Owners of private pools want the floor, walls and waterline cleaned without standing over the job. They need a corded, tracked robotic pool cleaner that scrubs, vacuums and holds the dirt until someone empties it. One adult lifts it out, so it must shed its water at the pool's edge. It lives in chlorinated or salt water and dries in full sun.

The buyer is a components maker that will build it on its own lines, keep the tooling for years and sell spares. It is a mid-priced product: cost matters, but a leak within the warranty costs more. The maker has machining, sheet-metal work, welding, die casting, plastic and rubber moulding, painting and electronics assembly, with the usual suppliers of forgings, springs, castings, extrusions, textiles, powder metal, foams, wire goods, motors and seals.

The robot runs from the maker's existing poolside supply and floating cable.

| Need | Target or limit |
|---|---|
| Yearly volume | 30,000 |
| Pool | up to 12 × 6 m, 3 m deep |
| Surfaces | floor, walls and waterline |
| Footprint | at most 500 × 500 mm |
| Mass without cable | at most 11 kg |
| Travel | at least 8 m/min |
| Water flow | at least 14 m³/h |
| Filtration | 200 µm, then 10 µm |
| Debris | at least 3 litres, 30 N wet |
| Pull when lifted out full of water | 250 N |
| Supply | 200 W, 25.5 V, trips above 7.8 A; 24 V nominal at the robot |
| Cable | 18 m, 11 mm across, three cores, two of 2.5 mm² |
| Sealing of electrical parts | IP68 at 3 m |
| Changing a track | one screwdriver, no sealed space opened |

The designer's answer:

**What a wall asks for**

The floor is the easy case. On a wall, the robot's weight under water pulls it down and only a force square to the wall gives the tracks grip. So the pump, the weight and the buoyancy have to be settled together.

The pump could discharge to the rear and help propulsion, but then nothing presses the robot to the wall. I stand it upright and let the jet leave through the deck. I aim at 16 m³/h, or 4.44 l/s. In a 66 mm duct with a 14.8 mm hub that is 1.37 m/s, and 4.44 kg/s × 1.37 m/s gives about 6 N of thrust.

Six newtons hold very little, so the robot must weigh almost nothing under water. A 1.9 litre foam block goes high under the shell and a quarter litre into each side frame. Together they displace 2.4 litres, worth some 23 N less the foam's own weight. Without them the robot would weigh about four times the thrust. With them I estimate 3.8 N. A 4 mm stainless plate of 272 × 80 mm lies low as ballast, so it sinks upright. Air trapped under the lid would upset this, so the lid is vented.

**One dry box, three motors**

Three separately sealed motors would mean three housings and wet cable joints between them. I use one PC-ABS box. Two 42 mm gearmotors lie end to end across it, and the pump motor stands above in a dome, 8 mm clear of them. The control board hangs beside it, so the motors' leads stay dry.

At 3 m the pressure is 0.03 MPa. On the 72 mm wide, 3 mm floor of the box this gives 0.5 × 0.03 × (72/3)² = 8.6 MPa, which PC-ABS carries easily. The pressure also pushes the box lid onto its seal. A 3 mm EPDM cord lies in a 2.3 mm groove, a squeeze of 23 %. Each shaft leaves through two twin-lip seals with grease between them. The gearmotors are screwed to stainless plates inside a pair of O-rings, so no screw makes a leak path.

The impeller is glass-filled PP with three blades of 54 mm pitch. At 2,800 rpm it would advance 2.5 m/s without slip, about twice what 14 m³/h needs. It runs with 1 mm of tip gap. The bought motor is rated 0.3 N m.

**Drive, tracks and brushes**

Each track has its own motor, so the robot steers by speed difference. The motor's axis is 104 mm from the rear axle. Two gears alone would have to fill that distance, but the axle stands only 41.5 mm above the ground, so its gear must stay small. The pinion would then be the larger gear, speed the axle up and reach through the floor. An idler solves it: 12, 25 and 22 teeth of module 2.5. The motor's 72 rpm becomes 39 rpm, and with 20 track teeth at 11.3 mm that is 8.9 m/min.

The motor's 1.5 N m becomes 2.75 N m, or about 2.5 after losses. At a pitch radius of 36 mm that is 70 N per track. Both tracks push 140 N against a dry weight of 95 N, so the tracks slip before the motors stall. The pinion is sintered stainless steel because of the pressure on its shaft's flat. Idler and axle gears are moulded acetal, which runs wet without grease.

The track is a one-piece TPU belt, 34 mm wide, with 82 teeth. A tensioner would add moving parts in grit, so I fix the centres and stretch the belt on by 1.2 %. I estimate 70 N in each run. At the drive's 117 N peak the slack run of a new belt still keeps 70 − 58 = 12 N. Stretched TPU relaxes by more than that 17 %, so the belt needs more stretch or a cord. Each wheel's bush in the side frame ends 3.3 mm short of the track's middle. The wheel's 140 N pull therefore barely overhangs, and 140/(20 × 26.8) is a mean of only 0.26 MPa on the acetal, though the outer end takes more.

A separate brush motor would scrub harder, but it needs another sealed shaft and current that the supply lacks. I put the brushes on the wheel axles. Their soft fins reach 7.5 mm below the tracks and must fold under a robot of 3.8 N, so they are 1.0 to 0.7 mm thick in 45 Shore A TPE. The price is slow scrubbing. At the floor the fins move at 10.2 m/min against 8.9 m/min of travel, so they mostly wipe.

**The dirt's way through**

Water enters a slot of 207 × 22 mm under the belly at about 1 m/s. It lifts a silicone flap, drops its dirt in a basket and passes a pleated 5 µm panel to the pump. A filter tray underneath would shorten the path, but the owner would have to turn a wet robot over. The basket lifts out from above instead. Its windows of 180 µm polyester mesh total some 480 cm², so the water crosses them at 0.1 m/s.

The lid opens to 117°. Two hooks hold it at the front, and pressing one button 4.5 mm frees both, against a spring of 5 to 8 N. Two drain slots in the floor are held shut by suction and open when the robot is lifted out.

**Making 30,000 a year**

That volume pays for steel moulds, so nearly every shaped piece is moulded. The large outer pieces are ASA for the sun, mostly 2.5 mm thick with 0.6° of draft or more, and have cored bosses for thread-forming screws. Only the handle is glass-filled PBT, for its strength. The side frames, trims and track covers pull outboard. Chassis and basket need slides. The brush tubes are PVC extrusion, sawn and then bored at the ends, because an extruded bore varies too much for a cemented joint. Flat metal is stamped, and fasteners in the water are 316 stainless.

The motor unit is built and closed on the bench, where it can be air-tested before it goes in. Then it is screwed into the chassis, followed by float, plug and shell. A clamp under the shell takes the cable's pull. Next come pinions, brushes, side frames, wheels, tracks and covers, and last trims, filters and lid. For a new track, two screws free the cover. A new brush also means taking the side frame off, which is slower than I would like.

**Supply**

At the rated 6.2 A the cable drops about 1.5 V over 36 m of 2.5 mm² copper, which leaves 24 V. The tracks peak at 2 A each. The pump is then held to 3.5 A, which makes 7.5 A plus the small supplies.

**Check against the brief**

- Volume: not shown until cavities and cycle times are worked out; moulds and presses suit 30,000 a year.
- Pool size: met with the supply halfway along the long side, where the farthest point needs 8.5 + 3 = 11.5 m of the 18 m. From a corner it needs 13.4 + 3 = 16.4 m, which leaves too little to reach a supply set well back from the edge.
- Floor: to be tested, since the tracks grip well only if the fins fold under so little weight. A run along a wall misses a strip of about 69 mm beyond the brushes. The steering program (not in the model yet) must therefore take each wall head-on as well, where the front brush sweeps almost up to it, at the price of a longer run. In each corner a square of about 69 mm stays unbrushed. Whether that will do is to be asked of the buyer.
- Walls and waterline: to be tested. The jet alone needs a friction of 3.8/6.1 = 0.62; suction under the belly should lower that. At the waterline 0.23 litres of the robot lifted clear add 2.3 N and bring the friction to 1, so thrust or float must be added before release.
- Footprint: met, 426 × 448 mm.
- Mass: met, 9.7 kg without cable.
- Travel: met, 8.9 m/min at rated load.
- Flow: to be tested, above all with a loaded 5 µm panel.
- Filtration: met by rating, 180 and 5 µm.
- Debris: met, about 3.5 litres when brimful; the basket is lifted by a crossbar, whose two screws take 15 N each of the 30 N.
- Lift of 250 N: to be tested. The two rear shell screws take about 150 N each, or 1.1 MPa on the plastic threads. The handle's rear screws take more, about 210 N each, and the shell's 2.5 mm ASA around them is still to be worked out. The handle's feet are tighter: I estimate up to 34 MPa. ASA yields at 45, and that margin of 1.3 would be too thin for a load that can fall on someone, since sun and chlorine wear it down. I want at least 3, so the handle is moulded in PBT with 30 % glass, which breaks at about 130 MPa and leaves 130/34 = 3.8, or about half that on a knit line, which the mould must keep off the feet. The test must include handles aged in sun and chlorine.
- Supply: to be tested. The peak is 7.5 A plus a little electronics, which leaves less than 0.3 A to the 7.8 A trip, so the current limits must hold closely.
- Cable: met; gland, clamp and plug take the 11 mm cable and its three cores.
- IP68 at 3 m: to be tested. Across the ends of the box the screws stand 70 mm apart, against 40 mm along its sides, and there the seal is squeezed least. The pump motor's temperature in its plastic dome needs a test too.
- Track change: met for tools and sealing, with two screws and no seal; slipping the stretched belt on by hand is to be tested.
- Shedding water: to be tested. Water behind the filter must seep back through its panel; if that is slow, the rear needs its own drain.
- Chlorine, salt and sun: to be tested, above all on the acetal. The release spring of 304 can pit in salt water and must become 316.
- Cost: not costed.

design.py (build123d, millimetres) builds the pieces and their assembly, and ends with product, the parts list, where each made piece names the folder of its shop programs. Its other words: bodies: what moves as one, the first standing still; joins: how the copies of a body hold; joints: a tree, each at 0 in the pose drawn; after: joints that move first; holds_by: the pair that keeps a setting, or hand, or load; stops: copies that meet at the end of a range; couples: gears, screws, belts and cables; rolls: how it runs on the floor; springs: their two ends; cables: drawn only; order: each copy with the way it comes from, and how far; show: about six seconds of the product at work; comes_out: pulls right out; along: threaded on before the wire is fixed; limbs: a latch, tab or flap that bends as part of its piece; carries: the load of its use; yearly: how many are made in a year; spec: the ratings, loads, sizes and flows of such a product; aside: pushed off its place meanwhile; drives: what moves each axis. Part 1 of 3:

FILE: design.py
"""Corded tracked robotic pool cleaner. X across, the front at -Y, Z up from the underside of the tracks."""
import functools
import math

from build123d import *

# ---------------------------------------------------------------- mouldings and screws
WALL, DRAFT = 2.5, 0.6
BOSS, PILOT, CLEAR, HEAD_ROOM = 8.6, 3.4, 4.6, 9.2                  # ISO 7049 ST4.2
SMALL_BOSS, SMALL_PILOT, SMALL_CLEAR = 6, 2.4, 3.2                  # ISO 7049 ST2.9

# ---------------------------------------------------------------- axes
AXLE_Y, AXLE_Z = 175, 41.5
MOTOR_Y, MOTOR_Z = 72, 58
PUMP_Y = 70
HINGE_Y, HINGE_Z, HINGE_PIN_D, LID_OPEN = 14, 215.5, 5, 117
RELEASE_TRAVEL = 4.5
CABLE_X, CABLE_Y, CABLE_D = -86, 62, 11

# ---------------------------------------------------------------- chassis
SIDE_X, FLOOR_Z, REAR_WALL_Y, RING_TOP = 150, 10, 200.5, 103.8
WELL_Y, WELL_Z, WELL_R = 123.5, 93.5, 50
FRONT_FOOT, FRONT_TOP = (-176, WELL_Z), (-193, 152.5)
INLET_Y, INLET_W, INLET_L, THROAT_Z = -74, 207, 22, 30
DRAIN_X, DRAIN_Y, DRAIN_PLUG_X, DRAIN_PLUG_PITCH = 141, -78, 129.5, 32
BOX_FEET = [(x, y) for x in (-91, 0, 91) for y in (39, 105)]
BALLAST_SCREWS = [(-129, 57), (129, 57)]
BALLAST_Z, BALLAST_T, BALLAST_W, BALLAST_L = 16.5, 4, 272, 80
PILLAR_X, PILLAR_Y, PILLAR_TOP = 138, 12, 160
REAR_TOWER_X, REAR_TOWER_Y, REAR_TOWER_TOP = 95, 133, 166
FRONT_TOWER_X, FRONT_TOWER_Y = 92, -173
SUPPORT_SEATS = [(166, 95.5), (146, 91)]                            # y and z of each centre support's two screws
FRONT_RIBS = (-72, -24, -4, 4, 24, 72)
SKIRT_Z, FLOOR_PANEL_X, FLOOR_LUG = 6.5, 112, (144.5, 77)
FLOOR_POCKETS = [(12, 61, -124, -118), (84, 133, -124, -118), (142, 146, 40, 56), (142, 146, 90, 100)]

# ---------------------------------------------------------------- side frames
FRAME_X, FRAME_WALL, FRAME_BOTTOM, FRAME_SEAT_X = 174, 3, 4, 163
FRAME_OUTLINE = [(-213, FRAME_BOTTOM, 37), (213, FRAME_BOTTOM, 37), (213, 90, 76), (142, 126.3, 35), (-213, 100.3, 62)]
FRAME_WING = [(SIDE_X, -203, 0), (147, -180, 16), (122.7, -177), (122.7, -169), (135, -138), (SIDE_X, -84)]
FRAME_PLUGS = [(y, 86) for y in (-127, 0, 127)]
FRAME_SCREWS = FRAME_PLUGS + [(-90, 30), (27, 30)]
FRAME_DRAINS = (-168, -146, -88, -63, -36, -3, 33)
PLUG_D, HATCH_D, HATCH_SCREWS = 11, 67, [(MOTOR_Y + s * 16, MOTOR_Z - 22) for s in (-1, 1)]
HUB_X, HUB_END, HUB_BORE, BUSH_FLANGE = 163.9, 191, 25, 2
GUARD_SCREWS = [(143, 14), (150, 77), (188, 82)]
SIDE_FLOAT, SIDE_FLOAT_T = [(-108, 11, 6), (33, 11, 6), (33, 113, 6), (-108, 102.5, 6)], 20

# ---------------------------------------------------------------- gears, wheels, tracks, brushes
MODULE, GEAR_X, GEAR_FACE, SHIFT = 2.5, 152, 8, 0.3
PINION_TEETH, IDLER_TEETH, GEAR_TEETH = 12, 25, 22
JOURNAL_D, GEAR_HEX, WHEEL_HEX, GEAR_HUB_END = 20, 24, 12, 161.2
IDLER_PIN_D, IDLER_PIN_L, IDLER_PIN_X = 6, 24, 147.5                # ISO 2338
IDLER_SEAT_X, IDLER_STOP_X = GEAR_X - 0.5, 143.5                    # the mouth of the pin's hole in the chassis, and the edge of the rib that ends it
PINION_FROM, PINION_TO = -0.5, GEAR_FACE + 0.2                      # from the gears' inner face
WHEEL_X, WHEEL_W, WHEEL_TEETH, WHEEL_HUB_X, DISC_X = 178, 27.5, 20, 191.5, 202.5
TRACK_X, TRACK_W, TRACK_R, TRACK_T, TRACK_RIBS, TRACK_TEETH, TOOTH_H = 177, 34, 32.5, 3.4, 51, 82, 3.5
WHEEL_R = TRACK_R + 1.7                                             # the track has its free size here; the wheels stretch it by 1.2 %
COVER_X, COVER_R, COVER_LUG_X, COVER_LUG_Y, COVER_LUG_Z, COVER_POST = 213, 33, 168.5, 117, 13, (120, 61)
ACCENT = [(-112, 12), (112, 12), (91, 30.5), (-91, 30.5)]
ACCENT_PEGS = [(y, 21) for y in (-80, 0, 80)]
BRUSH_X, BRUSH_L, BRUSH_R, BRUSH_FINS, BRUSH_RINGS, FIN_GAP, FIN_ROOT, FIN_TIP = 6, 138, 49, 24, 4, 1.5, 1, 0.7
TUBE_D, TUBE_WALL, SLEEVE_WALL, SLEEVE_BORE, ADAPTER_D = 63, 3, 2.5, 61.6, 70   # the rings are stretched over the tube
SOCKET_D, SOCKET_L = 57.6, 15                                       # bored in both ends of the tube
CENTRE_PIN_D, CENTRE_PIN_L, CENTRE_BUSH_D, CENTRE_BUSH_L = 8, 20, 10, 6
VENT_D, VENT_R = 5, 22.5                                            # the brush tubes flood and drain through their adapters
LIFT = BRUSH_R - AXLE_Z

# ---------------------------------------------------------------- skin
# Lid: y, height of the ridges, depth and half width of the sunk panel, shoulder x and z, lower edge x and z
LID_ROWS = [(-202, 162.5, 0.1, 47, 95.5, 159.5, 102.5, 154.5), (-165, 174.7, 0.4, 52, 105, 171, 118.5, 161), (-125, 187, 2.2, 58, 112, 183, 131, 167),
            (-85, 198, 2.5, 61, 115.5, 193.5, 138, 172), (-45, 208, 1.6, 62, 116.5, 203.5, 143, 176), (-8, 216, 0.6, 62, 115.5, 210.5, 146, 178.5), (28, 221.5, 0.1, 62, 114, 214.5, 147.5, 180)]
LID_FRONT, LID_SEAM, SEAM_GAP = -196.5, [(-210, 153.3), (-79, 172.7), (35, 180.2)], 0.3
LID_HEEL = [(10, 140), (10, 179), (24.7, 181.4)]                    # behind the hinge the lid's lower edge rises, to swing clear of the trims
INSERT_X, INSERT_FRONT, INSERT_FLOOR, INSERT_SCREWS, TONGUE_X = 58.5, -29, 201.5, [(s * 48.5, y) for s in (-1, 1) for y in (-22, -6)], 50.5
LOUVRES, LOUVRE_Y, LID_RIBS = [11 * k - 38.5 for k in range(8)], -58.5, (-136, -106, -76)
HOOK_X, HOOK_Y, HOOK_W, HOOK_T, HOOK_BOTTOM, LATCH_Z = 63, -179.5, 15, 3, 139, 143
EYE_W, TONGUE_W, TONGUE_TIP = 9.6, 6, -181.3
# Trim: upper edge x, y, z; crease x, z; lower edge x, y, z
TRIM_ROWS = [(105, -195, 156, 109.5, 152, 127.5, -175, 101), (120.5, -160, 161.7, 126.5, 157, 139, -146, 105), (132, -120, 167.6, 140, 162, 149, -112, 108), (139, -75, 173, 149, 165.5, 157.5, -72, 110.5),
             (144, -25, 177.5, 157, 168.5, 163, -25, 114), (147.5, 24, 180, 162, 170, 167, 24, 118)]
TRIM_TABS = [(FRONT_TOWER_X, FRONT_TOWER_Y, FRONT_TOP[1] + WALL), (PILLAR_X, PILLAR_Y, PILLAR_TOP + WALL)]
# Shell: z, side x in front and at the corner, corner y and radius, rear corner x and y, rear y, inset and drop of the inner face
SHELL_ROWS = [(104, 167.6, 172.2, 162, 30, 122, 200, 208, 2.5, -1), (109, 167.5, 172, 161.8, 30, 122, 199.8, 207.8, 2.5, -1), (124, 166.3, 171, 150, 30, 116, 181, 187, 2.5, -1),
              (170, 162, 163.5, 134, 30, 108, 168, 176, 2.4, -1), (183.6, 146.4, 147, 128, 28, 100, 152, 159, 1, -2.5), (184, 146, 146, 110, 26, 96, 135, 142, 1, -2.5), (213, 115, 115, 96, 22, 78, 113, 119, 1, -2.5)]
SHELL_FRONT, SHELL_TOP, ARCH_Z, LIP_X = 24.2, 213, 178, 129.2
REAR_PANEL = [(150, 150), (150, 183), (158, 183), (166, 180), (166.3, 177.5), (174, 175.5), (174.3, 171.5), (181, 169), (181.5, 163.5), (186, 163), (190, 124), (190.3, 112), (170, 112)]
DECK_FRONT, DECK_CROWN = 20.5, [(-2, 219.4, 5.5), (31, 224.3, 8), (64, 228.5, 10), (97, 230.8, 11.5), (130, 228.5, 11.5)]   # y, height, fall to the shoulder
DECK_SCREWS = [(s * x, y) for s in (-1, 1) for x, y in ((45, 37), (58, 100))]
DECK_RIBS = [(38.5, 17, 2), (46, 17, 2.8), (52, 22, 2.4), (57, 22, 2.4)]   # x, front end and thickness
EAR_R, EAR_MOUTH, STOP_LAND = 5.7, -30, (6, 9.5)                    # the ears' mouths slope down to the rear; the stops bear this far from the pins
HINGE_PIN_X, HINGE_PIN_L, BARREL_X = 28.2, 30, 25.5                   # ISO 2338
GRILLE_D, GRILLE_BORE, GRILLE_H, GRILLE_LEAN, GRILLE_BARS, CABLE_BOSS_Z = 73, 65, 15, 4, 7, 226.5
GRILLE_Z, GRILLE_ARM, GRILLE_SNAPS = SHELL_TOP + 2, 9.5, (90, 215, 325)   # unevenly spaced, so that it goes in one way only
CLAMP_Z, CLAMP_H, CLAMP_T, CLAMP_FOOT_X, CLAMP_SCREW_Y = 194, 16, 3.5, 15.5, 12.5
# Handle: upper edge x, y, z; lower edge x, y, z; depth under each
HANDLE_ROWS = [(123, 52, 211.5, 148, 54, 188, 7, 6), (123, 76, 211.5, 148, 80, 188, 7, 6), (121.5, 99, 213, 146, 107, 190.5, 8, 6.5), (115, 116, 218.5, 137, 131, 197, 10.5, 6),
               (102, 129, 228, 120, 149, 208.5, 13.5, 6.5), (85, 138, 237, 96, 162, 221, 14.5, 7), (63, 143, 242, 69, 169, 229, 13, 8), (34, 145, 244.5, 36, 171.5, 232.5, 12.5, 9), (0, 145.5, 246, 0, 172, 234, 12, 9)]
HANDLE_FOOT, HANDLE_BOSS, HANDLE_SEAT_Z = [(133, 61), (133, 88), (128, 113)], 10, 183
HANDLE_SCREWS = [(s * x, y) for s in (-1, 1) for x, y in HANDLE_FOOT]
HANDLE_WALL, HANDLE_PILOTS = 3.4, (15.5, 16.5, 21)                  # the holes are cored up to the strap
GATE_LAND = (147.8, 245.2)                                          # y and z of a flat under the grip
GRIP_X, GRIP_Y, GRIP_Z, GRIP_SLOPE, GRIP_RIBS, GRIP_SCREW_X, GRIP_SEAT_Z = 48, 158.8, 234.9, -0.41, 20, 25, 233

# ---------------------------------------------------------------- basket
BASKET_HALF = [(92, -161, 14), (119, -138, 14), (128, -32, 14), (112, -10, 14)]
BASKET_Z, BASKET_WALL, BASKET_DRAFT, RIM_Z, RIM_SLOPE, RIM_W = 20, 2, 1.5, 154, 12.3, 3.5
STEP_Y, STEP_Z, CHIMNEY_Z, FLAP_PLUG_Y, FLAP_PLUGS = -112, 92, 55, -56.5, (-80, 0, 80)
FLAP_ROOT, FLAP_OPEN = 5, 60
MESH_T, MESH_LAP = 0.3, 2
FRONT_WINDOW, STEP_WINDOWS = (10, 81, 106, 147), [(x, x + 45, 32, 84) for x in (-99, -48, 3, 54)]
REAR_WINDOWS, LOWER_WINDOWS = [(x, x + 90, 112, 168) for x in (-96, 6)], [(x, x + 40, 32, 100) for x in (-95, -45, 5, 55)]
SIDE_WINDOWS = [(-122, -46, 101, 155), (-100, -46, 60, 91)]
FILTER_W, FILTER_T, FILTER_H, FILTER_Y, FILTER_BORDER, FILTER_GASKET = 254, 21, 170, 3.5, 6, 4
SEAT_X, SEAT_Y = 119, FILTER_Y + FILTER_T / 2 + FILTER_GASKET - 0.4   # the gasket's seat, where chassis and shell meet
SEAL_SQUEEZE, SEAL_RIB = 1.4, 3.5                                   # the lid's foam seal is 4.9 thick under its rib

# ---------------------------------------------------------------- motor unit
BOX_W, BOX_L, BOX_WALL, BOX_Z, BOX_TOP, HOOD_TOP, DOME_TOP = 234, 72, 3, 29, 92, 114, 166
BOX_SCREWS = [(t * x, MOTOR_Y + s * y) for x, y in ((20, 47), (60, 47), (100, 47), (125, 35)) for t in (-1, 1) for s in (-1, 1)]   # along the sides, and beside each collar
GASKET_OUT, GASKET_D = 3.6, 3
COLLAR_X, PLATE_T, CAP_T, CAP_PITCH, CAP_W, CAP_H, CAP_PEG_Y = 130, 2, 4, 47, 68, 59, 29
CAP_X, SEAL_BOSS_D, SEAL_SEAT = COLLAR_X + PLATE_T, 25.4, 3.3
GEARMOTOR_D, GEARMOTOR_L, PUMP_MOTOR_D, PUMP_MOTOR_L = 42, 104, 57, 75
GEARMOTOR_PCD, PUMP_PITCH, PUMP_FLANGE_T, MOTOR_PILOT = 35, 47.14, 5, 25   # the faces of 42 mm planetary gearmotors and of NEMA 23 brushless motors
SHAFT_D, SHAFT_FLAT, SEAL_D, SEAL_T = 8, 3, 19, 7
DUCT_BORE, DUCT_Z, DUCT_LEG_X, DUCT_FOOT_Z, DUCT_BARS = 66, 184, 46, 127, 20
IMPELLER_Z, IMPELLER_BLADES, IMPELLER_PITCH = 190, 3, 54
BOARD_X, BOARD_Z, BOARD_W, BOARD_L, BOARD_T, BOARD_R = 74, 102, 76, 64, 1.6, 3
VH_PITCH, XH_PITCH = 3.96, 2.5                                      # JST VH and XH
BOARD_HOLES = [(s * 33.5, t * 27.5) for s in (-1, 1) for t in (-1, 1)]
POWER_PLUGS, MOTOR_PLUGS = [(19, -25.5), (19, 25.5)], [(-14, 27), (-14, -27)]   # on the board: supply, pump; right motor, left motor
FLOAT_ROWS = [(HOOD_TOP, 146, 146, 146, 28, 112, 173, 180), (167, 144.8, 144.8, 140, 28, 106, 165, 172.5), (181, 144.4, 144.4, 127, 27, 99, 150, 157)]   # as the shell's rows
FLOAT_FRONT, FLOAT_BAY = 30, (57, 118)
CABLE_PLUG_D, CABLE_PLUG_Z, CABLE_PLUG_L = 17, HOOD_TOP + 10, 50

ADD, CUT, KEEP, APART = Mode.ADD, Mode.SUBTRACT, Mode.INTERSECT, Mode.PRIVATE
UP, DOWN, SIDES = (0, 0, 1), (0, 0, -1), (1, -1)


# ================================================================ sketches and features
def tan(degrees):
    return math.tan(math.radians(degrees))


def polar(r, degrees):
    return r * math.cos(math.radians(degrees)), r * math.sin(math.radians(degrees))


def level(z):
    """Sketch plane for (x, y); depths run up."""
    return Plane.XY.offset(z)


def across(x):
    """Sketch plane for (y, z); depths run toward +X."""
    return Plane.YZ.offset(x)


def station(y):
    """Sketch plane for (x, z); depths run toward the front."""
    return Plane.XZ.offset(-y)


def spot(x, y, z, way=UP):
    """A place whose own Z points along way."""
    return Plane((x, y, z), x_dir=(0, 1, 0) if way[0] else (1, 0, 0), z_dir=way).location


def both_sides(half):
    """The whole outline from the corners of its half."""
    return list(half) + [(-c[0], *c[1:]) for c in reversed(half) if c[0]]


def box(u0, u1, v0, v1, r=0):
    return [(u0, v0, r), (u1, v0, r), (u1, v1, r), (u0, v1, r)]


def oblong(w, h, r=0, u=0, v=0):
    return box(u - w / 2, u + w / 2, v - h / 2, v + h / 2, r)


def hexagon(across_flats):
    return [polar(across_flats / math.sqrt(3), 60 * k) for k in range(6)]


def moved_in(corners, inset):
    """The corners (u, v, radius) with each side moved in; inset is one size, or one for each side."""
    points, count = [Vector(c[0], c[1]) for c in corners], len(corners)
    insets = inset if isinstance(inset, list) else [inset] * count
    hand = math.copysign(1, sum(points[k - 1].cross(points[k]).Z for k in range(count)))
    normals = [Vector(0, 0, hand).cross(points[(k + 1) % count] - points[k]).normalized() for k in range(count)]
    result = []
    for k, corner in enumerate(corners):
        a, b, p, q = normals[k - 1], normals[k], insets[k - 1], insets[k]
        bend, r = a.cross(b).Z, corner[2] if len(corner) > 2 else 0
        shift = Vector(p * b.Y - q * a.Y, q * a.X - p * b.X) / bend if abs(bend) > 1e-6 else a * p
        result.append((corner[0] + shift.X, corner[1] + shift.Y, r and max(r - math.copysign(1, bend * hand) * (p + q) / 2, 0.3)))
    return result


def sketch(corners, plane=Plane.XY, inset=0):
    """A face through corners (u, v) or (u, v, radius)."""
    corners = moved_in(corners, inset)
    points, runs, edges = [Vector(c[0], c[1]) for c in corners], [], []
    for k, (_, _, r) in enumerate(corners):
        here = points[k]
        back, on = (points[k - 1] - here).normalized(), (points[(k + 1) % len(points)] - here).normalized()
        half = math.radians(back.get_angle(on)) / 2
        runs.append([here + back * (r / math.tan(half)), here + (back + on).normalized() * (r / math.sin(half) - r), here + on * (r / math.tan(half))] if r else [here])
    for run, following in zip(runs, runs[1:] + runs[:1]):
        if len(run) == 3:
            edges.append(Edge.make_three_point_arc(*run))
        if (following[0] - run[-1]).length > 1e-4:
            edges.append(Edge.make_line(run[-1], following[0]))
    return plane * Face(Wire(edges))


def pad(corners, plane, depth, draft=0, inset=0, mode=ADD):
    """The outline drawn out by depth; with draft it narrows on the way."""
    if not draft:
        return extrude(sketch(corners, plane, inset), abs(depth), dir=plane.z_dir * math.copysign(1, depth), mode=mode)
    return loft([sketch(corners, plane, inset), sketch(corners, plane.offset(depth), inset + abs(depth) * tan(draft))], ruled=True, mode=mode)


def pocket(corners, plane, depth, draft=0, inset=0):
    return pad(corners, plane, depth, draft, inset, CUT)


def tool(corners, plane, depth, draft=0, inset=0):
    """A pad kept apart, to be patterned or trimmed before it is used."""
    return pad(corners, plane, depth, draft, inset, APART)


def layers(corners, plane, steps, mode=ADD):
    """The outline through several (depth, inset)."""
    return loft([sketch(corners, plane.offset(depth), inset) for depth, inset in steps], ruled=True, mode=mode)


def turned(profile):
    """The corners (radius, z) revolved about Z."""
    return revolve(sketch(profile, Plane.XZ), Axis.Z, mode=APART)


def peg(d, length, draft=DRAFT, lead=0):
    """A round of diameter d at its root, narrowing along Z; lead chamfers its tip."""
    tip = d / 2 - length * tan(draft)
    return turned([(0, 0), (d / 2, 0), *([(tip, length - lead), (tip - lead, length)] if lead else [(tip, length)]), (0, length)])


def stud(d, length, draft=DRAFT):
    """A round of diameter d at its free end, widening along Z toward the wall that it stands on."""
    return peg(d, length, -draft)


def pilot(d, depth):
    """A cored hole with a lead-in at its mouth."""
    return turned([(0, 0), (d / 2 + 0.4, 0), (d / 2, 0.4), (d / 2 - depth * tan(DRAFT), depth), (0, depth)])


def pattern(feature, places, mode=ADD):
    add([place * feature for place in places], mode=mode)


def around(count, start=0):
    return [Rot(0, 0, start + 360 * k / count) for k in range(count)]


def mirrored(feature):
    return [feature, feature.mirror(Plane.YZ)]


def rib(corners, plane, thickness, draft=DRAFT, tip=None):
    """A rib drawn as an outline on the plane, thinning toward the end of the sketch's v that tip names (+1 or -1)."""
    us, vs = [c[0] for c in corners], [c[1] for c in corners]
    root, end = (min(vs), max(vs)) if tip > 0 else (max(vs), min(vs))
    half = thickness / 2 + abs(end - root) * tan(draft)
    wedge = [(-half, root - tip), (half, root - tip), (thickness / 2, end + tip), (-thickness / 2, end + tip)]
    section = Plane(plane.from_local_coords((min(us) - 1, 0)), x_dir=-plane.z_dir, z_dir=plane.x_dir)
    return tool(corners, plane.offset(-half - 1), 2 * half + 2) & tool(wedge, section, max(us) - min(us) + 2)


def shaft_socket(depth):
    """The bore for a motor's shaft with its flat, and a lead-in."""
    mouth = depth * tan(DRAFT) + 0.02
    return pilot(SHAFT_D + 2 * mouth, depth) & tool(box(-SHAFT_D, SHAFT_FLAT + mouth, -SHAFT_D, SHAFT_D), level(0), depth, DRAFT)


def gear_sketch(teeth, shift):
    """Involute teeth of 20 degrees with 0.4 of backlash to a pair; one tooth lies on +X."""
    pitch = MODULE * teeth / 2
    base, tip, root = pitch * math.cos(math.radians(20)), pitch + MODULE * (1 + shift), pitch - MODULE * (1.25 - shift)
    involute = lambda r: math.degrees(math.tan(a := math.acos(min(base / r, 1))) - a)
    half = lambda r: math.degrees((MODULE * (math.pi / 2 + 2 * shift * tan(20)) - 0.2) / (2 * pitch)) + involute(pitch) - involute(r)
    radii, edges = [max(base, root) + (tip - max(base, root)) * f for f in (0, 0.15, 0.4, 0.7, 1)], []
    for k in range(teeth):
        at = 360 * k / teeth
        for hand in SIDES:
            edges.append(Edge.make_spline([polar(r, at + hand * half(r)) for r in radii]))
            if root < base:
                edges.append(Edge.make_line(polar(root, at + hand * half(base)), polar(base, at + hand * half(base))))
        edges.append(Edge.make_three_point_arc(*(polar(tip, at + f * half(tip)) for f in (-1, 0, 1))))
        edges.append(Edge.make_three_point_arc(polar(root, at + half(root)), polar(root, at + 180 / teeth), polar(root, at + 360 / teeth - half(root))))
    return Face(Wire(edges))


def idler_place():
    """The idler meshes with both pinion and axle gear, below the line between them."""
    a, b = MODULE * (PINION_TEETH + IDLER_TEETH) / 2, MODULE * (IDLER_TEETH + GEAR_TEETH) / 2
    span, slope = math.hypot(AXLE_Y - MOTOR_Y, AXLE_Z - MOTOR_Z), math.degrees(math.atan2(AXLE_Z - MOTOR_Z, AXLE_Y - MOTOR_Y))
    dy, dz = polar(a, slope - math.degrees(math.acos((a * a + span * span - b * b) / (2 * a * span))))
    return MOTOR_Y + dy, MOTOR_Z + dz


IDLER_Y, IDLER_Z = idler_place()


# ================================================================ chassis
def tub_outline():
    """The chassis in side view: floor, both brush wells, rear wall and front wall."""
    foot = WELL_Y - 1.5
    return [(-foot, FLOOR_Z, 5), (foot, FLOOR_Z, 5), (WELL_Y, WELL_Z, WELL_R), (REAR_WALL_Y, WELL_Z), (REAR_WALL_Y + 2, 200), (FRONT_TOP[0] - 13.7, 200), FRONT_FOOT, (-WELL_Y, WELL_Z, WELL_R)]


def shell_plan(row, front):
    """The outline of one of the shell's rows, carried forward to y = front."""
    _, front_x, corner_x, corner_y, corner_r, rear_x, rear_y, back, *_ = row
    return both_sides([(front_x, front), (corner_x, corner_y, corner_r), (rear_x, rear_y, 40), (0, back, 500)])


def tub(inset=0):
    """The chassis, solid; with inset, the room in it. Its rear corners stand under the shell's lower edge."""
    plan = tool(shell_plan(SHELL_ROWS[0], -230), level(RING_TOP + 100), -200, 1, inset + 0.2 - 100 * tan(1))
    return tool(tub_outline(), across(-SIDE_X), 2 * SIDE_X, inset=inset) & plan


def side_wall(z):
    """Thickness of the chassis' side walls."""
    return 3.1 - (z - FLOOR_Z) * tan(DRAFT)


def shaft_notch():
    """An end cap's boss is lowered into it, about the shaft's own y. The idler's pin stands in the same wall, which so sets the pinion's mesh."""
    r = SEAL_BOSS_D / 2 + 0.1
    return both_sides([(r, MOTOR_Z - r, r - 0.02), (r, MOTOR_Z + 3), (r + 1.7, 130)])


def pin_seat():
    """The hole for the inner end of an idler's pin."""
    return spot(IDLER_SEAT_X, IDLER_Y, IDLER_Z, (-1, 0, 0)) * pilot(IDLER_PIN_D + 0.16, 4.9)


def pillar_pockets():
    """A web between the two, level with the side frame's rim, keeps the water in the frame from the pump."""
    return [tool(box(PILLAR_Y - 6.5, PILLAR_Y + 10.2, low, high, 2), across(SIDE_X + 1), -18, 1) for low, high in ((FLOOR_Z + WALL, 113.8), (116.2, PILLAR_TOP - 17.5))]


def over_chassis():
    """What is cut from the top of the tub: down to the side frames' rims and wings, the rear wall, the front wall's flanks and the button's notch."""
    roof = WELL_Z + WALL
    full = lambda corners, inset=0: tool(corners, across(-SIDE_X - 1), 2 * SIDE_X + 2, inset=inset)
    top = full([(-174, roof), (150, roof), (150, RING_TOP), (230, RING_TOP), (230, 210), (-220, 210), (-220, FRONT_TOP[1]), (-174.6, FRONT_TOP[1])])
    behind_wings = full(FRAME_OUTLINE, 0.6) & full([(FRAME_WING[-1][1] - 2, 80), (230, 80), (230, 140), (FRAME_WING[-1][1] + 4, 140)])
    between_walls = tool(both_sides([(SIDE_X - side_wall(z), z) for z in (RING_TOP, 140)]), station(230), 70)
    flank = tool([(122.3, roof - 0.5), (160, roof - 0.5), (160, 160), (97.3, 160), (114.2, 130, 90)], station(-170), 50)
    under_shell = Pos(0, -0.4, -0.2) * shell_skin(1) & tool(both_sides([(76, 100), (74, 120)]), station(220), 220 - REAR_WALL_Y + 4)   # in the middle the rear wall rises to the shell
    return [top - full(FRAME_OUTLINE, FRAME_WALL + 0.3) - behind_wings - under_shell, between_walls - under_shell, *mirrored(flank), tool(both_sides([(17.6, LATCH_Z - 0.3), (17.8, 154)]), station(-185), 35)]


@functools.cache
def make_chassis():
    inside = tub(WALL / 2)
    with BuildPart() as chassis:
        add(tub())
        add(tub(WALL) & tool(both_sides([(SIDE_X - side_wall(z), z) for z in (FLOOR_Z, 190)]), station(220), 440), mode=CUT)
        add(over_chassis(), mode=CUT)
        # underside: skirts down to the side frames' rims, a centre panel, shallow pockets, and a screw for each frame's lug
        add(mirrored(tool(box(SIDE_X - 2.8, SIDE_X, 1.5 - WELL_Y, WELL_Y - 1.5), level(FLOOR_Z + 5), SKIRT_Z - FLOOR_Z - 5)))
        add(mirrored(tool([(FLOOR_PANEL_X, FLOOR_Z - 1), (FLOOR_PANEL_X + 1, FLOOR_Z + 0.6), (FLOOR_PANEL_X + 23, FLOOR_Z), (FLOOR_PANEL_X + 23, FLOOR_Z - 1)], station(116), 232)), mode=CUT)
        add([both for p in FLOOR_POCKETS for both in mirrored(tool(box(*p), level(FLOOR_Z - 1), 12 if p[2] < 0 else 1.8, 2) - tub(0.8))], mode=CUT)
        add(mirrored(tool(oblong(13, 10.6, 0, *FLOOR_LUG), level(FLOOR_Z), -4, -3)), mode=CUT)
        lugs = [spot(s * FLOOR_LUG[0], FLOOR_LUG[1], FLOOR_Z) for s in SIDES]
        pattern(peg(SMALL_BOSS + 0.6, 10), lugs)
        pattern(pilot(SMALL_PILOT, 8.2), lugs, CUT)
        # inlet throat, drains, and the ring and rails that the basket stands on; the ring keeps the dirty water in its chimney
        pad(oblong(INLET_W + 5, INLET_L + 5, 5, v=INLET_Y), level(FLOOR_Z + 1), THROAT_Z - FLOOR_Z - 1, DRAFT)
        layers(oblong(INLET_W, INLET_L, 2.5, v=INLET_Y), level(FLOOR_Z), [(0, -1.2), (1.2, 0), (THROAT_Z - FLOOR_Z, 0.25)], CUT)
        add(mirrored(tool(oblong(8, 48, 1, DRAIN_X, DRAIN_Y), level(FLOOR_Z), WALL, 3)), mode=CUT)
        pattern(peg(4.2, WALL), [spot(s * DRAIN_PLUG_X, DRAIN_Y + t * DRAIN_PLUG_PITCH / 2, FLOOR_Z) for s in SIDES for t in SIDES], CUT)
        ring, rise = box(-110, 110, INLET_Y - 17.5, INLET_Y + 24.5, 5), BASKET_Z - FLOOR_Z - 1
        add(tool(ring, level(FLOOR_Z + 1), rise, DRAFT) - tool(ring, level(FLOOR_Z + 1), rise, -DRAFT, 2))
        add([tool(box(x - 1, x + 1, *span), level(FLOOR_Z + 1), rise, DRAFT) for x in (-90, -30, 30, 90) for span in ((INLET_Y + 23.5, -20), (-108, INLET_Y - 16.5))])
        pad(box(-120, 120, FILTER_Y - FILTER_T / 2 - 2.5, FILTER_Y - FILTER_T / 2 - 0.5), level(FLOOR_Z + 1), 5.5, DRAFT)
        # seats for the ballast, with the screw heads sunk into the floor
        seats = [spot(x, y, FLOOR_Z) for x, y in BOX_FEET + BALLAST_SCREWS]
        pattern(peg(HEAD_ROOM + 2 * WALL, BALLAST_Z - FLOOR_Z, 1), seats)
        pattern(peg(HEAD_ROOM, BALLAST_Z - FLOOR_Z - WALL, 1) + peg(CLEAR + 0.4, BALLAST_Z - FLOOR_Z), seats, CUT)
        # pillars for shell and trims, with their backs close to the shell's cheeks; a rib along both and the floor seats the fine filter's gasket
        add(mirrored(tool([(130, PILLAR_Y - 9.4, 2), (SIDE_X + 3, PILLAR_Y - 9.4), (SIDE_X + 3, PILLAR_Y + 13.1), (130, PILLAR_Y + 13.1, 2)], level(PILLAR_TOP - 15), 16 + FLOOR_Z - PILLAR_TOP, -DRAFT, 0.6) & inside_width()))
        add(tool(box(-132, 132, SEAT_Y, SEAT_Y + 1.4), level(RING_TOP), FLOOR_Z + 1 - RING_TOP, -DRAFT) - tool(both_sides([(SEAT_X - 1, FLOOR_Z + 9.5), (SEAT_X, RING_TOP + 1)]), station(25), 15))
        add([both for hollow in pillar_pockets() for both in mirrored(hollow)], mode=CUT)
        pillars = [spot(s * PILLAR_X, PILLAR_Y, PILLAR_TOP, DOWN) for s in SIDES]
        pattern(stud(BOSS, 15.5), pillars)
        pattern(pilot(PILOT, 15), pillars, CUT)
        # hollow towers for the shell and the latch cover, and cups for the centre supports
        rear = [spot(s * REAR_TOWER_X, REAR_TOWER_Y, REAR_TOWER_TOP, DOWN) for s in SIDES]
        front = [spot(s * FRONT_TOWER_X, FRONT_TOWER_Y, FRONT_TOP[1], DOWN) for s in SIDES]
        cups = [spot(0, e * y, z + WALL, DOWN) for e in SIDES for y, z in SUPPORT_SEATS]
        add([place * stud(HEAD_ROOM + 2 * WALL, 120) & inside for place in rear] + [place * stud(BOSS + 2 * WALL, 16) & inside for place in cups])
        add([place * turned([(0, 0), (BOSS / 2, 0), (BOSS / 2 + 0.2, 14), (6, 15), (6.5, 62), (0, 62)]) & inside for place in front])
        pattern(peg(CLEAR, WALL + 1) + Pos(0, 0, WALL) * stud(HEAD_ROOM, 110), rear, CUT)
        pattern(peg(CLEAR, WALL + 1) + Pos(0, 0, WALL) * stud(BOSS + 0.3, 16), cups, CUT)
        pattern(pilot(PILOT, 14.5) + Pos(0, 0, 17) * stud(7.2, 46), front, CUT)
        # front wall: ribs outside, and rails for the release inside
        add([rib([(-183.6, 120), (-180.7, 97), (-176.5, WELL_Z + 1), (-175, 97), (-181.5, 120)], across(x), 2, tip=-1) for x in FRONT_RIBS])
        add([rib(box(-195, -166, 90, LATCH_Z - 0.2), across(x), 1.4, tip=1) & inside for x in (-54, -11, 11, 54)])
        # side walls: seats for the end caps and the idlers' pins, bosses for the side frames
        add(mirrored(Pos(0, MOTOR_Y) * tool(shaft_notch(), across(SIDE_X - 4), 5)), mode=CUT)
        pattern(stud(IDLER_PIN_D + 4.5, 2.5), [spot(s * IDLER_SEAT_X, IDLER_Y, IDLER_Z, (-s, 0, 0)) for s in SIDES])
        stop = [(IDLER_STOP_X - 0.4, FLOOR_Z + 1), (SIDE_X - 1, FLOOR_Z + 1), (SIDE_X - 1, IDLER_Z + 11), (IDLER_STOP_X, IDLER_Z + 5)]
        add(mirrored(rib(stop, station(IDLER_Y), 1.5, tip=1)))      # behind each hole: the pin is captive between it and the side frame
        add(mirrored(pin_seat()), mode=CUT)
        bosses = [spot(s * FRAME_SEAT_X, y, z, (-s, 0, 0)) for s in SIDES for y, z in FRAME_SCREWS]
        pattern(stud(BOSS, FRAME_SEAT_X - SIDE_X + 1), bosses)
        pattern(pilot(PILOT, FRAME_SEAT_X - SIDE_X - 0.5), bosses, CUT)
    return chassis.part


def inside_width():
    return tool(box(-SIDE_X, SIDE_X, -300, 300), level(0), 300)


@functools.cache
def make_shaft_grommet():
    """Origin on the chassis' side face, under a motor's shaft."""
    # slides down the notch onto the end cap's boss and shuts it; the side frame's rim keeps it in
    low, high, half = MOTOR_Z + 4, 119.5, SEAL_BOSS_D / 2 + 4
    wall = lambda more: [(-side_wall(low) - more, low), (0, low), (0, high), (-side_wall(high) - more, high)]
    with BuildPart() as grommet:
        pad(wall(1.6), station(half), 2 * half)
        pad(box(0, 1.6, MOTOR_Z + 20, high - 2.9), station(half), 2 * half)
        add(tool(wall(0), station(half + 1), 2 * half + 2) - tool(shaft_notch(), across(-5), 10, inset=-0.2), mode=CUT)
        add(spot(-6, 0, MOTOR_Z, (1, 0, 0)) * peg(SEAL_BOSS_D + 0.1, 8, 0), mode=CUT)
    return grommet.part


@functools.cache
def make_ballast():
    with BuildPart() as plate:
        with BuildSketch():
            RectangleRounded(BALLAST_W, BALLAST_L, 6)
            with Locations([(x, y - MOTOR_Y) for x, y in BOX_FEET]):
                Circle(2.5, mode=CUT)
            with Locations([(x, y - MOTOR_Y) for x, y in BALLAST_SCREWS]):
                Circle(2, mode=CUT)                                 # M4
        extrude(amount=BALLAST_T)
    return plate.part


def flap_plug(grip):
    """A mushroom that is pulled through a hole of 4.2 in a wall of that thickness."""
    return turned([(0, 0), (2, 0), (2, grip), (2.9, grip), (2.9, grip + 0.6), (1.2, grip + 3), (0, grip + 3)])


@functools.cache
def make_drain_flap():
    with BuildPart() as flap:
        pad(box(-4.5, 17, -28, 28, 2), level(0), -1.5)
        pattern(flap_plug(WALL), [Pos(0, t * DRAIN_PLUG_PITCH / 2) for t in SIDES])
    return flap.part


@functools.cache
def make_centre_support():
    """In the plane between two brushes; Y points toward the middle of the robot, the origin is on the axle."""
    seats = [(AXLE_Y - y, z - AXLE_Z) for y, z in SUPPORT_SEATS]
    with BuildPart() as support:
        for s in SIDES:
            pad([(-28, -28, 27), (28, -28, 27), (40, 24, 6), (seats[1][0] + 3, 40), (seats[0][0], 47), (0, 47, 3), (-28, 16, 27)], across(0), s * 1.75, 1)
        pattern(peg(16, 2.7, 1), [spot(0, 0, 0, (s, 0, 0)) for s in SIDES])
        pattern(turned([(0, 0), (BOSS / 2 - 0.4, 0), (BOSS / 2, 0.4), (BOSS / 2, 13), (1.5, 15), (0, 15)]), [spot(0, y, z, DOWN) for y, z in seats])
        pattern(pilot(PILOT, 12), [spot(0, y, z, DOWN) for y, z in seats], CUT)
        pattern(turned([(0, -2.7), (4.3, -2.7), (CENTRE_PIN_D / 2 - 0.04, -2.3), (CENTRE_PIN_D / 2 - 0.04, 2.7), (0, 2.7)]), [spot(0, 0, 0, (1, 0, 0))], CUT)
    return support.part


# ================================================================ side frames and track covers
def frame_drains():
    slot = oblong(6, 12, 2.5, 161)
    return [Pos(0, y) * tool(slot, level(FRAME_BOTTOM - 1), 5.5, 1) for y in FRAME_DRAINS] + [spot(COVER_LUG_X, e * COVER_LUG_Y, COVER_LUG_Z - WALL) * peg(CLEAR, WALL) for e in SIDES]


def frame_room():
    inner = FRAME_X - FRAME_WALL
    return layers(FRAME_OUTLINE, across(0), [(115, 2.6), (inner - 1.2, FRAME_WALL + 0.25), (inner, FRAME_WALL + 1.5)], APART)


@functools.cache
def make_right_frame():
    inner, outward, inward = FRAME_X - FRAME_WALL, (1, 0, 0), (-1, 0, 0)
    with BuildPart() as frame:
        layers(FRAME_OUTLINE, across(0), [(SIDE_X, 0), (inner, 0.25), (FRAME_X, 3.25)])
        add(tool(FRAME_OUTLINE, across(SIDE_X), -32, DRAFT) & tool(FRAME_WING, level(75), 50))
        add(frame_room(), mode=CUT)
        pocket([(-150, 112), (-91, 97), (143, 97, 24), (170, 140), (-150, 140)], across(FRAME_X), -0.9, 45)
        # hubs for the wheel bushes, which go in from the inside, with two keyways and ribs
        for e in SIDES:
            hub = spot(0, e * AXLE_Y, AXLE_Z, outward)
            add(hub * turned([(0, HUB_X), (15.5, HUB_X), (15.7, FRAME_X - 1.5), (15.5, HUB_END), (0, HUB_END)]))
            pattern(tool(box(14, 35.5, -0.9, 0.9), level(inner + 1), HUB_X - inner, DRAFT), [hub * Rot(0, 0, a) for a in (45, 135, 225, 315)])
            add(hub * turned([(0, HUB_X), (HUB_BORE / 2 + 0.5, HUB_X), (HUB_BORE / 2, HUB_X + 0.5), (HUB_BORE / 2 - 0.28, HUB_END), (0, HUB_END)]), mode=CUT)
            add(hub * tool(oblong(34, 4.3), level(HUB_X), 3, 1), mode=CUT)
        # cups for the screws; each sits on a boss of the chassis
        cups = [spot(FRAME_X, y, z, inward) for y, z in FRAME_SCREWS]
        depth = FRAME_X - FRAME_SEAT_X
        pattern(Pos(0, 0, 1) * peg(PLUG_D + 2 * WALL, depth + 0.5, 1), cups)
        pattern(peg(PLUG_D, depth - WALL) + peg(CLEAR, depth + 1) + Pos(0, 0, depth) * stud(BOSS + 0.3, 2, 10), cups, CUT)
        # a boss with gussets for the idler's pin, and three for the gear guard
        reach = FRAME_X - GEAR_X - GEAR_FACE - 1
        post = spot(FRAME_X, IDLER_Y, IDLER_Z, inward)
        add(post * Pos(0, 0, 2) * peg(IDLER_PIN_D + 6, reach - 2))
        pattern(rib([(4.5, 2), (20, 2), (20, 4), (4.5, reach - 1.5)], Plane.XZ, 1.8, tip=1), [post * Rot(0, 0, -a) for a in (25, 105, 240, 320)])
        bore, floor = IDLER_PIN_D / 2 - 0.04, FRAME_X - IDLER_PIN_X - IDLER_PIN_L
        add(post * turned([(0, floor), (bore, floor), (bore, reach - 0.4), (bore + 0.4, reach), (0, reach)]), mode=CUT)
        guard = [spot(SIDE_X, y, z, outward) for y, z in GUARD_SCREWS]
        pattern(stud(SMALL_BOSS, inner - SIDE_X + 1), guard)
        pattern(pilot(SMALL_PILOT, inner - SIDE_X - 1), guard, CUT)
        # a slotted lug under the chassis' floor
        x, y = FLOOR_LUG
        pad(box(y - 5, y + 5, FLOOR_Z - WALL, FLOOR_Z), across(SIDE_X), x - 4 - SIDE_X, DRAFT)
        pad(box(y - 5, y + 5, FRAME_BOTTOM + 1, FLOOR_Z), across(SIDE_X), inner - SIDE_X + 0.1, -DRAFT)
        pocket([(x - 5, y - 1.75), (x + 1.6, y - 1.6, 1.5), (x + 1.6, y + 1.6, 1.5), (x - 5, y + 1.75)], level(FLOOR_Z), -WALL)
        # rebate for the pinion's hatch
        hatch = spot(FRAME_X, MOTOR_Y, MOTOR_Z, inward)
        add(hatch * Pos(0, 0, 1) * peg(HATCH_D + 5, 4, 1))
        add(hatch * (peg(HATCH_D, WALL, 2) + peg(HATCH_D - 9, 5, 2)), mode=CUT)
        bosses = [spot(FRAME_X - WALL, y, z, inward) for y, z in HATCH_SCREWS]
        pattern(peg(SMALL_BOSS + 1, 9), bosses)
        pattern(pilot(SMALL_PILOT, 9), bosses, CUT)
        # sockets for the track cover, and notches for the screws that hold it from below
        for e in SIDES:
            y = e * COVER_LUG_Y
            pad(box(y - 7.5, y + 7.5, FRAME_BOTTOM + 1, COVER_LUG_Z), across(inner), 161 - inner)
            pocket(box(y - 5, y + 5, FRAME_BOTTOM - 1, COVER_LUG_Z - WALL + 0.2), across(FRAME_X), 163.5 - FRAME_X, 1)
            pocket(box(y - 5.3, y + 5.3, COVER_LUG_Z, COVER_LUG_Z + 12.6), across(FRAME_X), -FRAME_WALL)
            add(spot(FRAME_X, e * COVER_POST[0], COVER_POST[1], inward) * pilot(11.4, FRAME_WALL), mode=CUT)
        add(frame_drains(), mode=CUT)
    return frame.part


@functools.cache
def make_left_frame():
    with BuildPart() as frame:
        add(make_right_frame().mirror(Plane.YZ))
    return frame.part


@functools.cache
def make_gear_guard():
    # shuts the gears off from the rear brush; the axle gear's hub turns in its hole
    with BuildPart() as guard:
        pad(FRAME_OUTLINE, across(0), -WALL, 1)
        pocket([(-230, 0), (WELL_Y - 1.2, 0), (WELL_Y + 0.3, WELL_Z - 0.3, WELL_R - 0.3), (181.5, WELL_Z - 0.3), (181.5, 140), (-230, 140)], across(0), -WALL, -1)
        add(spot(0, AXLE_Y, AXLE_Z, (-1, 0, 0)) * stud(32.6, WALL, 1), mode=CUT)
        pattern(stud(SMALL_CLEAR, WALL), [spot(0, y, z, (-1, 0, 0)) for y, z in GUARD_SCREWS], CUT)
    return guard.part


@functools.cache
def make_side_float():
    # a quarter of a litre in each side frame, on the chassis' bosses; it takes weight off the front axle
    with BuildPart() as block:
        pad(SIDE_FLOAT, across(0), SIDE_FLOAT_T, 1.3)
        pattern(stud(PLUG_D + 2 * WALL, SIDE_FLOAT_T, 1.3), [spot(0, y, z, (1, 0, 0)) for y, z in FRAME_SCREWS], CUT)
    return block.part


@functools.cache
def make_frame_plug():
    """Soft, with a bead that is 0.6 larger than its cup."""
    r = PLUG_D / 2
    with BuildPart() as plug:
        add(turned([(0, 0), (r, 0), (r - 0.02, 1.2), (r + 0.3, 1.8), (r - 0.05, 3.2), (r - 0.3, 4.5), (4.1, 4.5), (4, 1.4), (0, 1.4)]))
    return plug.part


@functools.cache
def make_hatch():
    with BuildPart() as hatch:
        add(peg(HATCH_D - 0.8, WALL, 2))
        pattern(peg(SMALL_CLEAR, WALL), [Pos(y - MOTOR_Y, MOTOR_Z - z) for y, z in HATCH_SCREWS], CUT)
    return hatch.part


def cover_outline():
    return oblong(2 * (AXLE_Y + COVER_R), 2 * COVER_R + 0.02, COVER_R, v=AXLE_Z)


def lug_channel(y, more=0):
    """The hollow under a lug of the track cover; it drains through a notch in the rim."""
    return tool(box(COVER_LUG_X + 4.2, COVER_X - WALL - 0.2, y - 2.9, y + 2.9, 1), level(COVER_LUG_Z - 10), 19.5 + more, 1, -more)


@functools.cache
def make_track_cover():
    inner = COVER_X - WALL
    recess = [(-125, 6), (125, 6), (84, 45, 10), (-84, 45, 10)]
    with BuildPart() as cover:
        layers(cover_outline(), across(COVER_X), [(-6, 0), (-1.5, 0.1), (0, 1.6)])
        pocket(cover_outline(), across(COVER_X - 6), 6 - WALL, 1, 2.2)
        pad([(-122, 10), (122, 10), (85, 45, 10), (-85, 45, 10)], across(inner), -1.8, 45)
        pocket(recess, across(COVER_X), -1.8, 62)
        pad(ACCENT, across(inner - 0.5), -2, 1, -2.15)
        pattern(peg(7.5, 4), [spot(COVER_X - 4.5, y, z, (-1, 0, 0)) for y, z in ACCENT_PEGS])
        pattern(pilot(4, 6), [spot(COVER_X - 3, y, z, (-1, 0, 0)) for y, z in ACCENT_PEGS], CUT)
        # rails that the track's teeth slide on
        for s in SIDES:
            z = AXLE_Z + s * (TRACK_R - TOOTH_H - 1.4)
            pad(box(-105, 105, z - 0.9, z + 0.9), across(inner), TRACK_X + 4 - inner, DRAFT)
            pad(box(-104.9, 104.9, z, z + s * 4), across(inner), WALL - 6, DRAFT)
        pocket(ACCENT, across(COVER_X), -3, 1, -0.6)                # with room for the mark of the accent's gate
        for e in SIDES:
            post, y = spot(inner, e * COVER_POST[0], COVER_POST[1], (-1, 0, 0)), e * COVER_LUG_Y
            add(post * turned([(3.4, 0), (6.6, 0), (6.2, inner - FRAME_X), (5.5, inner - FRAME_X), (5.45, inner - FRAME_X + 4), (5, inner - FRAME_X + 4.5), (3.85, inner - FRAME_X + 4.5)]))
            loft([sketch(box(y - w, y + w, COVER_LUG_Z, COVER_LUG_Z + h), across(x)) for x, w, h in ((inner, 5.3, 12.5), (COVER_LUG_X - 4.3, 4.7, 11.9))], ruled=True)
            add([lug_channel(y), spot(COVER_LUG_X, y, COVER_LUG_Z) * pilot(PILOT, 12.5)], mode=CUT)
    return cover.part


@functools.cache
def make_accent():
    with BuildPart() as accent:
        layers(ACCENT, across(COVER_X), [(-3, 0), (-1, 0.05), (-0.2, 0.85)])
        pattern(peg(3.85, 5.5, 0.5, 0.4), [spot(COVER_X - 3, y, z, (-1, 0, 0)) for y, z in ACCENT_PEGS])
    return accent.part


# ================================================================ running gear; each round piece has its axis on Z, pointing outboard
def along_track(share):
    """The place at that share of the way round, from the rear apex over the top: origin on the line of the axles, X pointing out."""
    quarter = math.pi / 2 * (TRACK_R + TRACK_T / 2)
    length = 4 * (quarter + AXLE_Y)
    half, s = divmod((share * length + quarter) % length, length / 2)
    place = Pos(AXLE_Y, 0) * Rot(0, 0, 90 * s / quarter - 90) if s < 2 * quarter else Pos(AXLE_Y + 2 * quarter - s, 0) * Rot(0, 0, 90)
    return Rot(0, 0, 180 * half) * place


def track_tooth(r, play=0):
    return [(r + 0.5, -2.4 - play), (r + 0.5, 2.4 + play), (r - TOOTH_H - play, 1.3 + play), (r - TOOTH_H - play, -1.3 - play)]

@functools.cache
def make_track():
    """Toothed belt of 95 Shore A with cross ribs. Stretched on, it has the wheels' pitch of 11.3 and 70 N in each run, so that neither goes slack at the drive's peak of 120 N."""
    outer = TRACK_R + TRACK_T
    cleat = tool([(outer - 0.6, -2.9), (AXLE_Z, -1.5), (AXLE_Z, -0.6), (AXLE_Z - 0.6, 0), (AXLE_Z, 0.6), (AXLE_Z, 1.5), (outer - 0.6, 2.9)], level(0), TRACK_W)
    cleat &= tool([(outer - 1, 0.3), (AXLE_Z + 0.01, 1.2, 4.5), (AXLE_Z + 0.01, TRACK_W - 1.2, 4.5), (outer - 1, TRACK_W - 0.3)], station(5), 10)
    with BuildPart() as track:
        with BuildSketch():
            SlotCenterToCenter(2 * AXLE_Y, 2 * outer)
            SlotCenterToCenter(2 * AXLE_Y, 2 * TRACK_R, mode=CUT)
        extrude(amount=TRACK_W)
        with BuildSketch(level(TRACK_W)):
            SlotCenterToCenter(2 * AXLE_Y, 2 * COVER_R + 1)         # clears the cover's rim
        extrude(amount=-5, mode=CUT)
        pattern(cleat, [along_track(k / TRACK_RIBS) for k in range(TRACK_RIBS)])
        pattern(tool(track_tooth(TRACK_R), level(4), WHEEL_W - 3.5), [along_track(k / TRACK_TEETH) for k in range(TRACK_TEETH)])
    return track.part


@functools.cache
def make_wheel():
    hub, top, rim = WHEEL_HUB_X - WHEEL_X, DISC_X - WHEEL_X, WHEEL_R - 5.3
    with BuildPart() as wheel:
        add(turned([(rim + 0.2, 0), (WHEEL_R, 0), (WHEEL_R - 0.05, 2), (WHEEL_R - 0.4, WHEEL_W), (rim + 0.1, WHEEL_W), (rim, 20), (9.7, 20), (9.6, top), (0, top), (0, hub), (9.6, hub), (9.7, 17), (rim, 17)]))
        add(turned([(12.6, hub), (15, hub), (15.1, 17), (12.5, 17)]))   # thrust ring against the frame's hub
        pattern(tool(box(9, rim + 0.6, -1, 1), level(20), top - 21, 1), around(6))
        pattern(tool(track_tooth(WHEEL_R + 0.1, 0.25), level(2), WHEEL_W - 2, -DRAFT), around(WHEEL_TEETH), CUT)
        pattern(Pos(21.5, 0, 17) * stud(9, 3, 3), around(6, 30), CUT)
        layers(hexagon(WHEEL_HEX + 0.2), level(hub), [(0, -0.5), (0.5, -0.02), (top - hub, 0.12)], CUT)
    return wheel.part


@functools.cache
def make_disc():
    """Keeps a wheel on its shaft."""
    with BuildPart() as disc:
        add(turned([(CLEAR / 2, 0), (9.5, 0), (9.45, 1.7), (8.7, WALL), (CLEAR / 2 + 0.05, WALL)]))
    return disc.part


@functools.cache
def make_bush():
    """Its flange lies inside the frame and takes the axle's outward thrust."""
    length = HUB_END - HUB_X - 0.3
    with BuildPart() as bush:
        add(turned([(JOURNAL_D / 2 + 0.65, -BUSH_FLANGE), (15.45, -BUSH_FLANGE), (15.5, 0), (HUB_BORE / 2 - 0.08, 0), (HUB_BORE / 2 - 0.36, length - 0.5), (HUB_BORE / 2 - 0.85, length),
                    (JOURNAL_D / 2 - 0.03, length), (JOURNAL_D / 2 + 0.27, 0.4 - BUSH_FLANGE)]))
        pattern(tool(box(11.5, 15, -2, 2), level(0), 2.8, 1), around(2))
    return bush.part


def adapter_plug(way):
    """The skirt that is cemented into the brush tube."""
    r, length = SOCKET_D / 2, SOCKET_L - 1
    return turned([(r - 2.4, 0), (r - 0.08, 0), (r - 0.23, way * (length - 0.6)), (r - 0.75, way * length), (r - 2.22, way * length)])


@functools.cache
def make_drive_adapter():
    start = BRUSH_X + BRUSH_L
    shoulder, seat, end = HUB_X - BUSH_FLANGE - 0.4 - start, WHEEL_HUB_X - start, DISC_X - 0.1 - start
    with BuildPart() as adapter:
        add(turned([(0, 0), (ADAPTER_D / 2, 0), (ADAPTER_D / 2 - 0.1, WALL), (JOURNAL_D / 2 + 0.2, WALL), (JOURNAL_D / 2 + 0.13, shoulder), (JOURNAL_D / 2 - 0.18, seat - 0.5), (JOURNAL_D / 2 - 0.6, seat), (0, seat)]))
        add(adapter_plug(-1))
        pad(hexagon(GEAR_HEX), level(WALL), shoulder - WALL, DRAFT)
        layers(hexagon(WHEEL_HEX), level(seat), [(0, -0.05), (end - seat - 0.5, 0.07), (end - seat, 0.5)])
        add(turned([(0, 0), (9, 0), (8.8, shoulder - 3), (7, shoulder - 1), (6.7, seat - 3), (0, seat - 3)]), mode=CUT)
        pattern(tool(box(10, 27, -0.9, 0.9), level(0), -8, DRAFT), around(6))
        add(spot(0, 0, end, DOWN) * pilot(PILOT, 11.5), mode=CUT)
        pattern(Pos(VENT_R, 0) * stud(VENT_D, WALL), around(6, 30), CUT)
    return adapter.part


@functools.cache
def make_idle_adapter():
    """The end of its bore keeps the centre pin from walking."""
    end = CENTRE_PIN_L / 2 + 1.3 - BRUSH_X
    with BuildPart() as adapter:
        add(turned([(CENTRE_BUSH_D / 2 + 0.4, -2), (ADAPTER_D / 2 - 0.1, -2), (ADAPTER_D / 2, 0), (7.4, 0), (7.3, 8), (1.5, 8), (1.55, end), (CENTRE_PIN_D / 2 + 0.4, end), (CENTRE_PIN_D / 2 + 0.45, CENTRE_BUSH_L - 2),
                    (CENTRE_BUSH_D / 2 - 0.045, CENTRE_BUSH_L - 2), (CENTRE_BUSH_D / 2 + 0.015, -1.6)]))
        add(adapter_plug(1))
        pattern(tool(box(6, 27, -0.8, 0.8), level(0), 7.5, DRAFT), around(6))
        pattern(Pos(VENT_R, 0, -2) * peg(VENT_D, 2), around(6, 30), CUT)
    return adapter.part


@functools.cache
def make_brush_tube():
    with BuildPart() as tube:
        with BuildSketch():
            Circle(TUBE_D / 2)
            Circle(TUBE_D / 2 - TUBE_WALL, mode=CUT)
        extrude(amount=BRUSH_L)
        r = SOCKET_D / 2
        pattern(turned([(0, 0), (r + 0.5, 0), (r, 0.5), (r, SOCKET_L), (r - 0.8, SOCKET_L + 0.8), (0, SOCKET_L + 0.8)]), [spot(0, 0, 0), spot(0, 0, BRUSH_L, DOWN)], CUT)
    return tube.part


@functools.cache
def make_brush_sleeve():
    """One of a brush's four rings, of 45 Shore A; 3 N on the whole robot bends the fins until the tracks bear."""
    root, length = TUBE_D / 2 + SLEEVE_WALL, BRUSH_L / BRUSH_RINGS
    with BuildPart() as sleeve:
        add(turned(box(SLEEVE_BORE / 2, root, 0, length)))
        fin = [(root - 1, FIN_ROOT / 2), (root - 1, -FIN_ROOT / 2), (BRUSH_R, -FIN_TIP / 2), (BRUSH_R, FIN_TIP / 2)]
        pattern(tool(fin, level(FIN_GAP / 2), length - FIN_GAP), around(BRUSH_FINS))
    return sleeve.part


def pinion_bore(low, high):
    return Pos(0, 0, low) * (peg(SHAFT_D + 0.08, high - low, 0) & tool(box(-SHAFT_D, SHAFT_FLAT + 0.04, -SHAFT_D, SHAFT_D), level(0), high - low))


@functools.cache
def make_pinion():
    """Of metal, since the shaft's flat bears on it with 110 MPa at the current limit; its screw clamps it to the end of the flat."""
    with BuildPart() as pinion:
        extrude(level(PINION_FROM) * gear_sketch(PINION_TEETH, SHIFT), PINION_TO - PINION_FROM, dir=UP)
        add(pinion_bore(PINION_FROM, PINION_TO), mode=CUT)
    return pinion.part


@functools.cache
def make_idler():
    """Its bore lies under its teeth, on a pin that is held at both ends."""
    rim, bore, hub = MODULE * (IDLER_TEETH / 2 - 1.25 - SHIFT) - 2.2, IDLER_PIN_D / 2 + 0.08, IDLER_PIN_D / 2 + 3
    with BuildPart() as idler:
        extrude(gear_sketch(IDLER_TEETH, -SHIFT), GEAR_FACE, dir=UP)
        pattern(turned([(hub, 0), (rim, 0), (rim - 0.1, 2.5), (hub + 0.1, 2.5)]), [spot(0, 0, 0), spot(0, 0, GEAR_FACE, DOWN)], CUT)
        add(Pos(0, 0, GEAR_FACE) * peg(2 * hub, 0.5))
        add(turned([(0, 0), (bore + 0.4, 0), (bore, 0.4), (bore, GEAR_FACE + 0.1), (bore + 0.4, GEAR_FACE + 0.5), (0, GEAR_FACE + 0.5)]), mode=CUT)
    return idler.part


@functools.cache
def make_axle_gear():
    rim, low, high = MODULE * (GEAR_TEETH / 2 - 1.25 + SHIFT) - 2.2, BRUSH_X + BRUSH_L + WALL - GEAR_X, GEAR_HUB_END - GEAR_X
    with BuildPart() as gear:
        extrude(gear_sketch(GEAR_TEETH, SHIFT), GEAR_FACE, dir=UP)
        add(turned([(0, 3), (rim - 0.1, 3), (rim, GEAR_FACE), (0, GEAR_FACE)]), mode=CUT)
        add(turned([(0, low), (15.7, low), (15.8, 0), (15.7, high), (0, high)]))
        layers(hexagon(GEAR_HEX + 0.2), level(low), [(0, -0.4), (0.4, -0.03), (high - low, 0.14)], CUT)
    return gear.part


# ================================================================ lid
def under_seam(lift=0):
    """All that lies below the seam between lid and trims."""
    a, b, c = [(y, z + lift) for y, z in LID_SEAM]
    face = Face(Wire([Edge.make_three_point_arc(a, b, c), *Wire.make_polygon([c, (c[0], 60), (a[0], 60), a], close=False).edges()]))
    return extrude(across(-200) * face, 400, dir=(1, 0, 0), mode=APART)


@functools.cache
def lid_skin(inset=0):
    sections = []
    for y, ridge, depth, panel, shoulder_x, shoulder_z, edge_x, edge_z in LID_ROWS:
        past = Vector(edge_x, edge_z) + Vector(edge_x - shoulder_x, edge_z - shoulder_z).normalized() * 10
        half = [(0, ridge + 1.6 - depth, 1400), (panel, ridge + 0.3 - depth), (panel + 9, ridge), (shoulder_x, shoulder_z, 14), (past.X, past.Y), (past.X, 110)]
        sections.append(sketch(both_sides(half), station(y), inset))
    with BuildPart() as skin:
        loft(sections)
    return skin.part


def lid_height(y):
    """Of the sunk panel, on the centre plane."""
    (a, b), = [(p, q) for p, q in zip(LID_ROWS, LID_ROWS[1:]) if p[0] <= y < q[0]]
    return a[1] - a[2] + (b[1] - b[2] - a[1] + a[2]) * (y - a[0]) / (b[0] - a[0]) + 1.1


def rim_height(y):
    return RIM_Z + (y - BASKET_HALF[0][1]) * tan(RIM_SLOPE)


def over_rim(low, high):
    """The slab between two planes parallel to the basket's rim."""
    return tool([(-200, rim_height(-200) + low), (30, rim_height(30) + low), (30, rim_height(30) + high), (-200, rim_height(-200) + high)], across(-170), 340)


def rim_ring(outer, inner, draft=0):
    """An upright ring between two insets of the basket's outline; with draft it thickens upward."""
    return tool(both_sides(BASKET_HALF), level(150), 75, -draft, outer) - tool(both_sides(BASKET_HALF), level(150), 75, draft, inner)
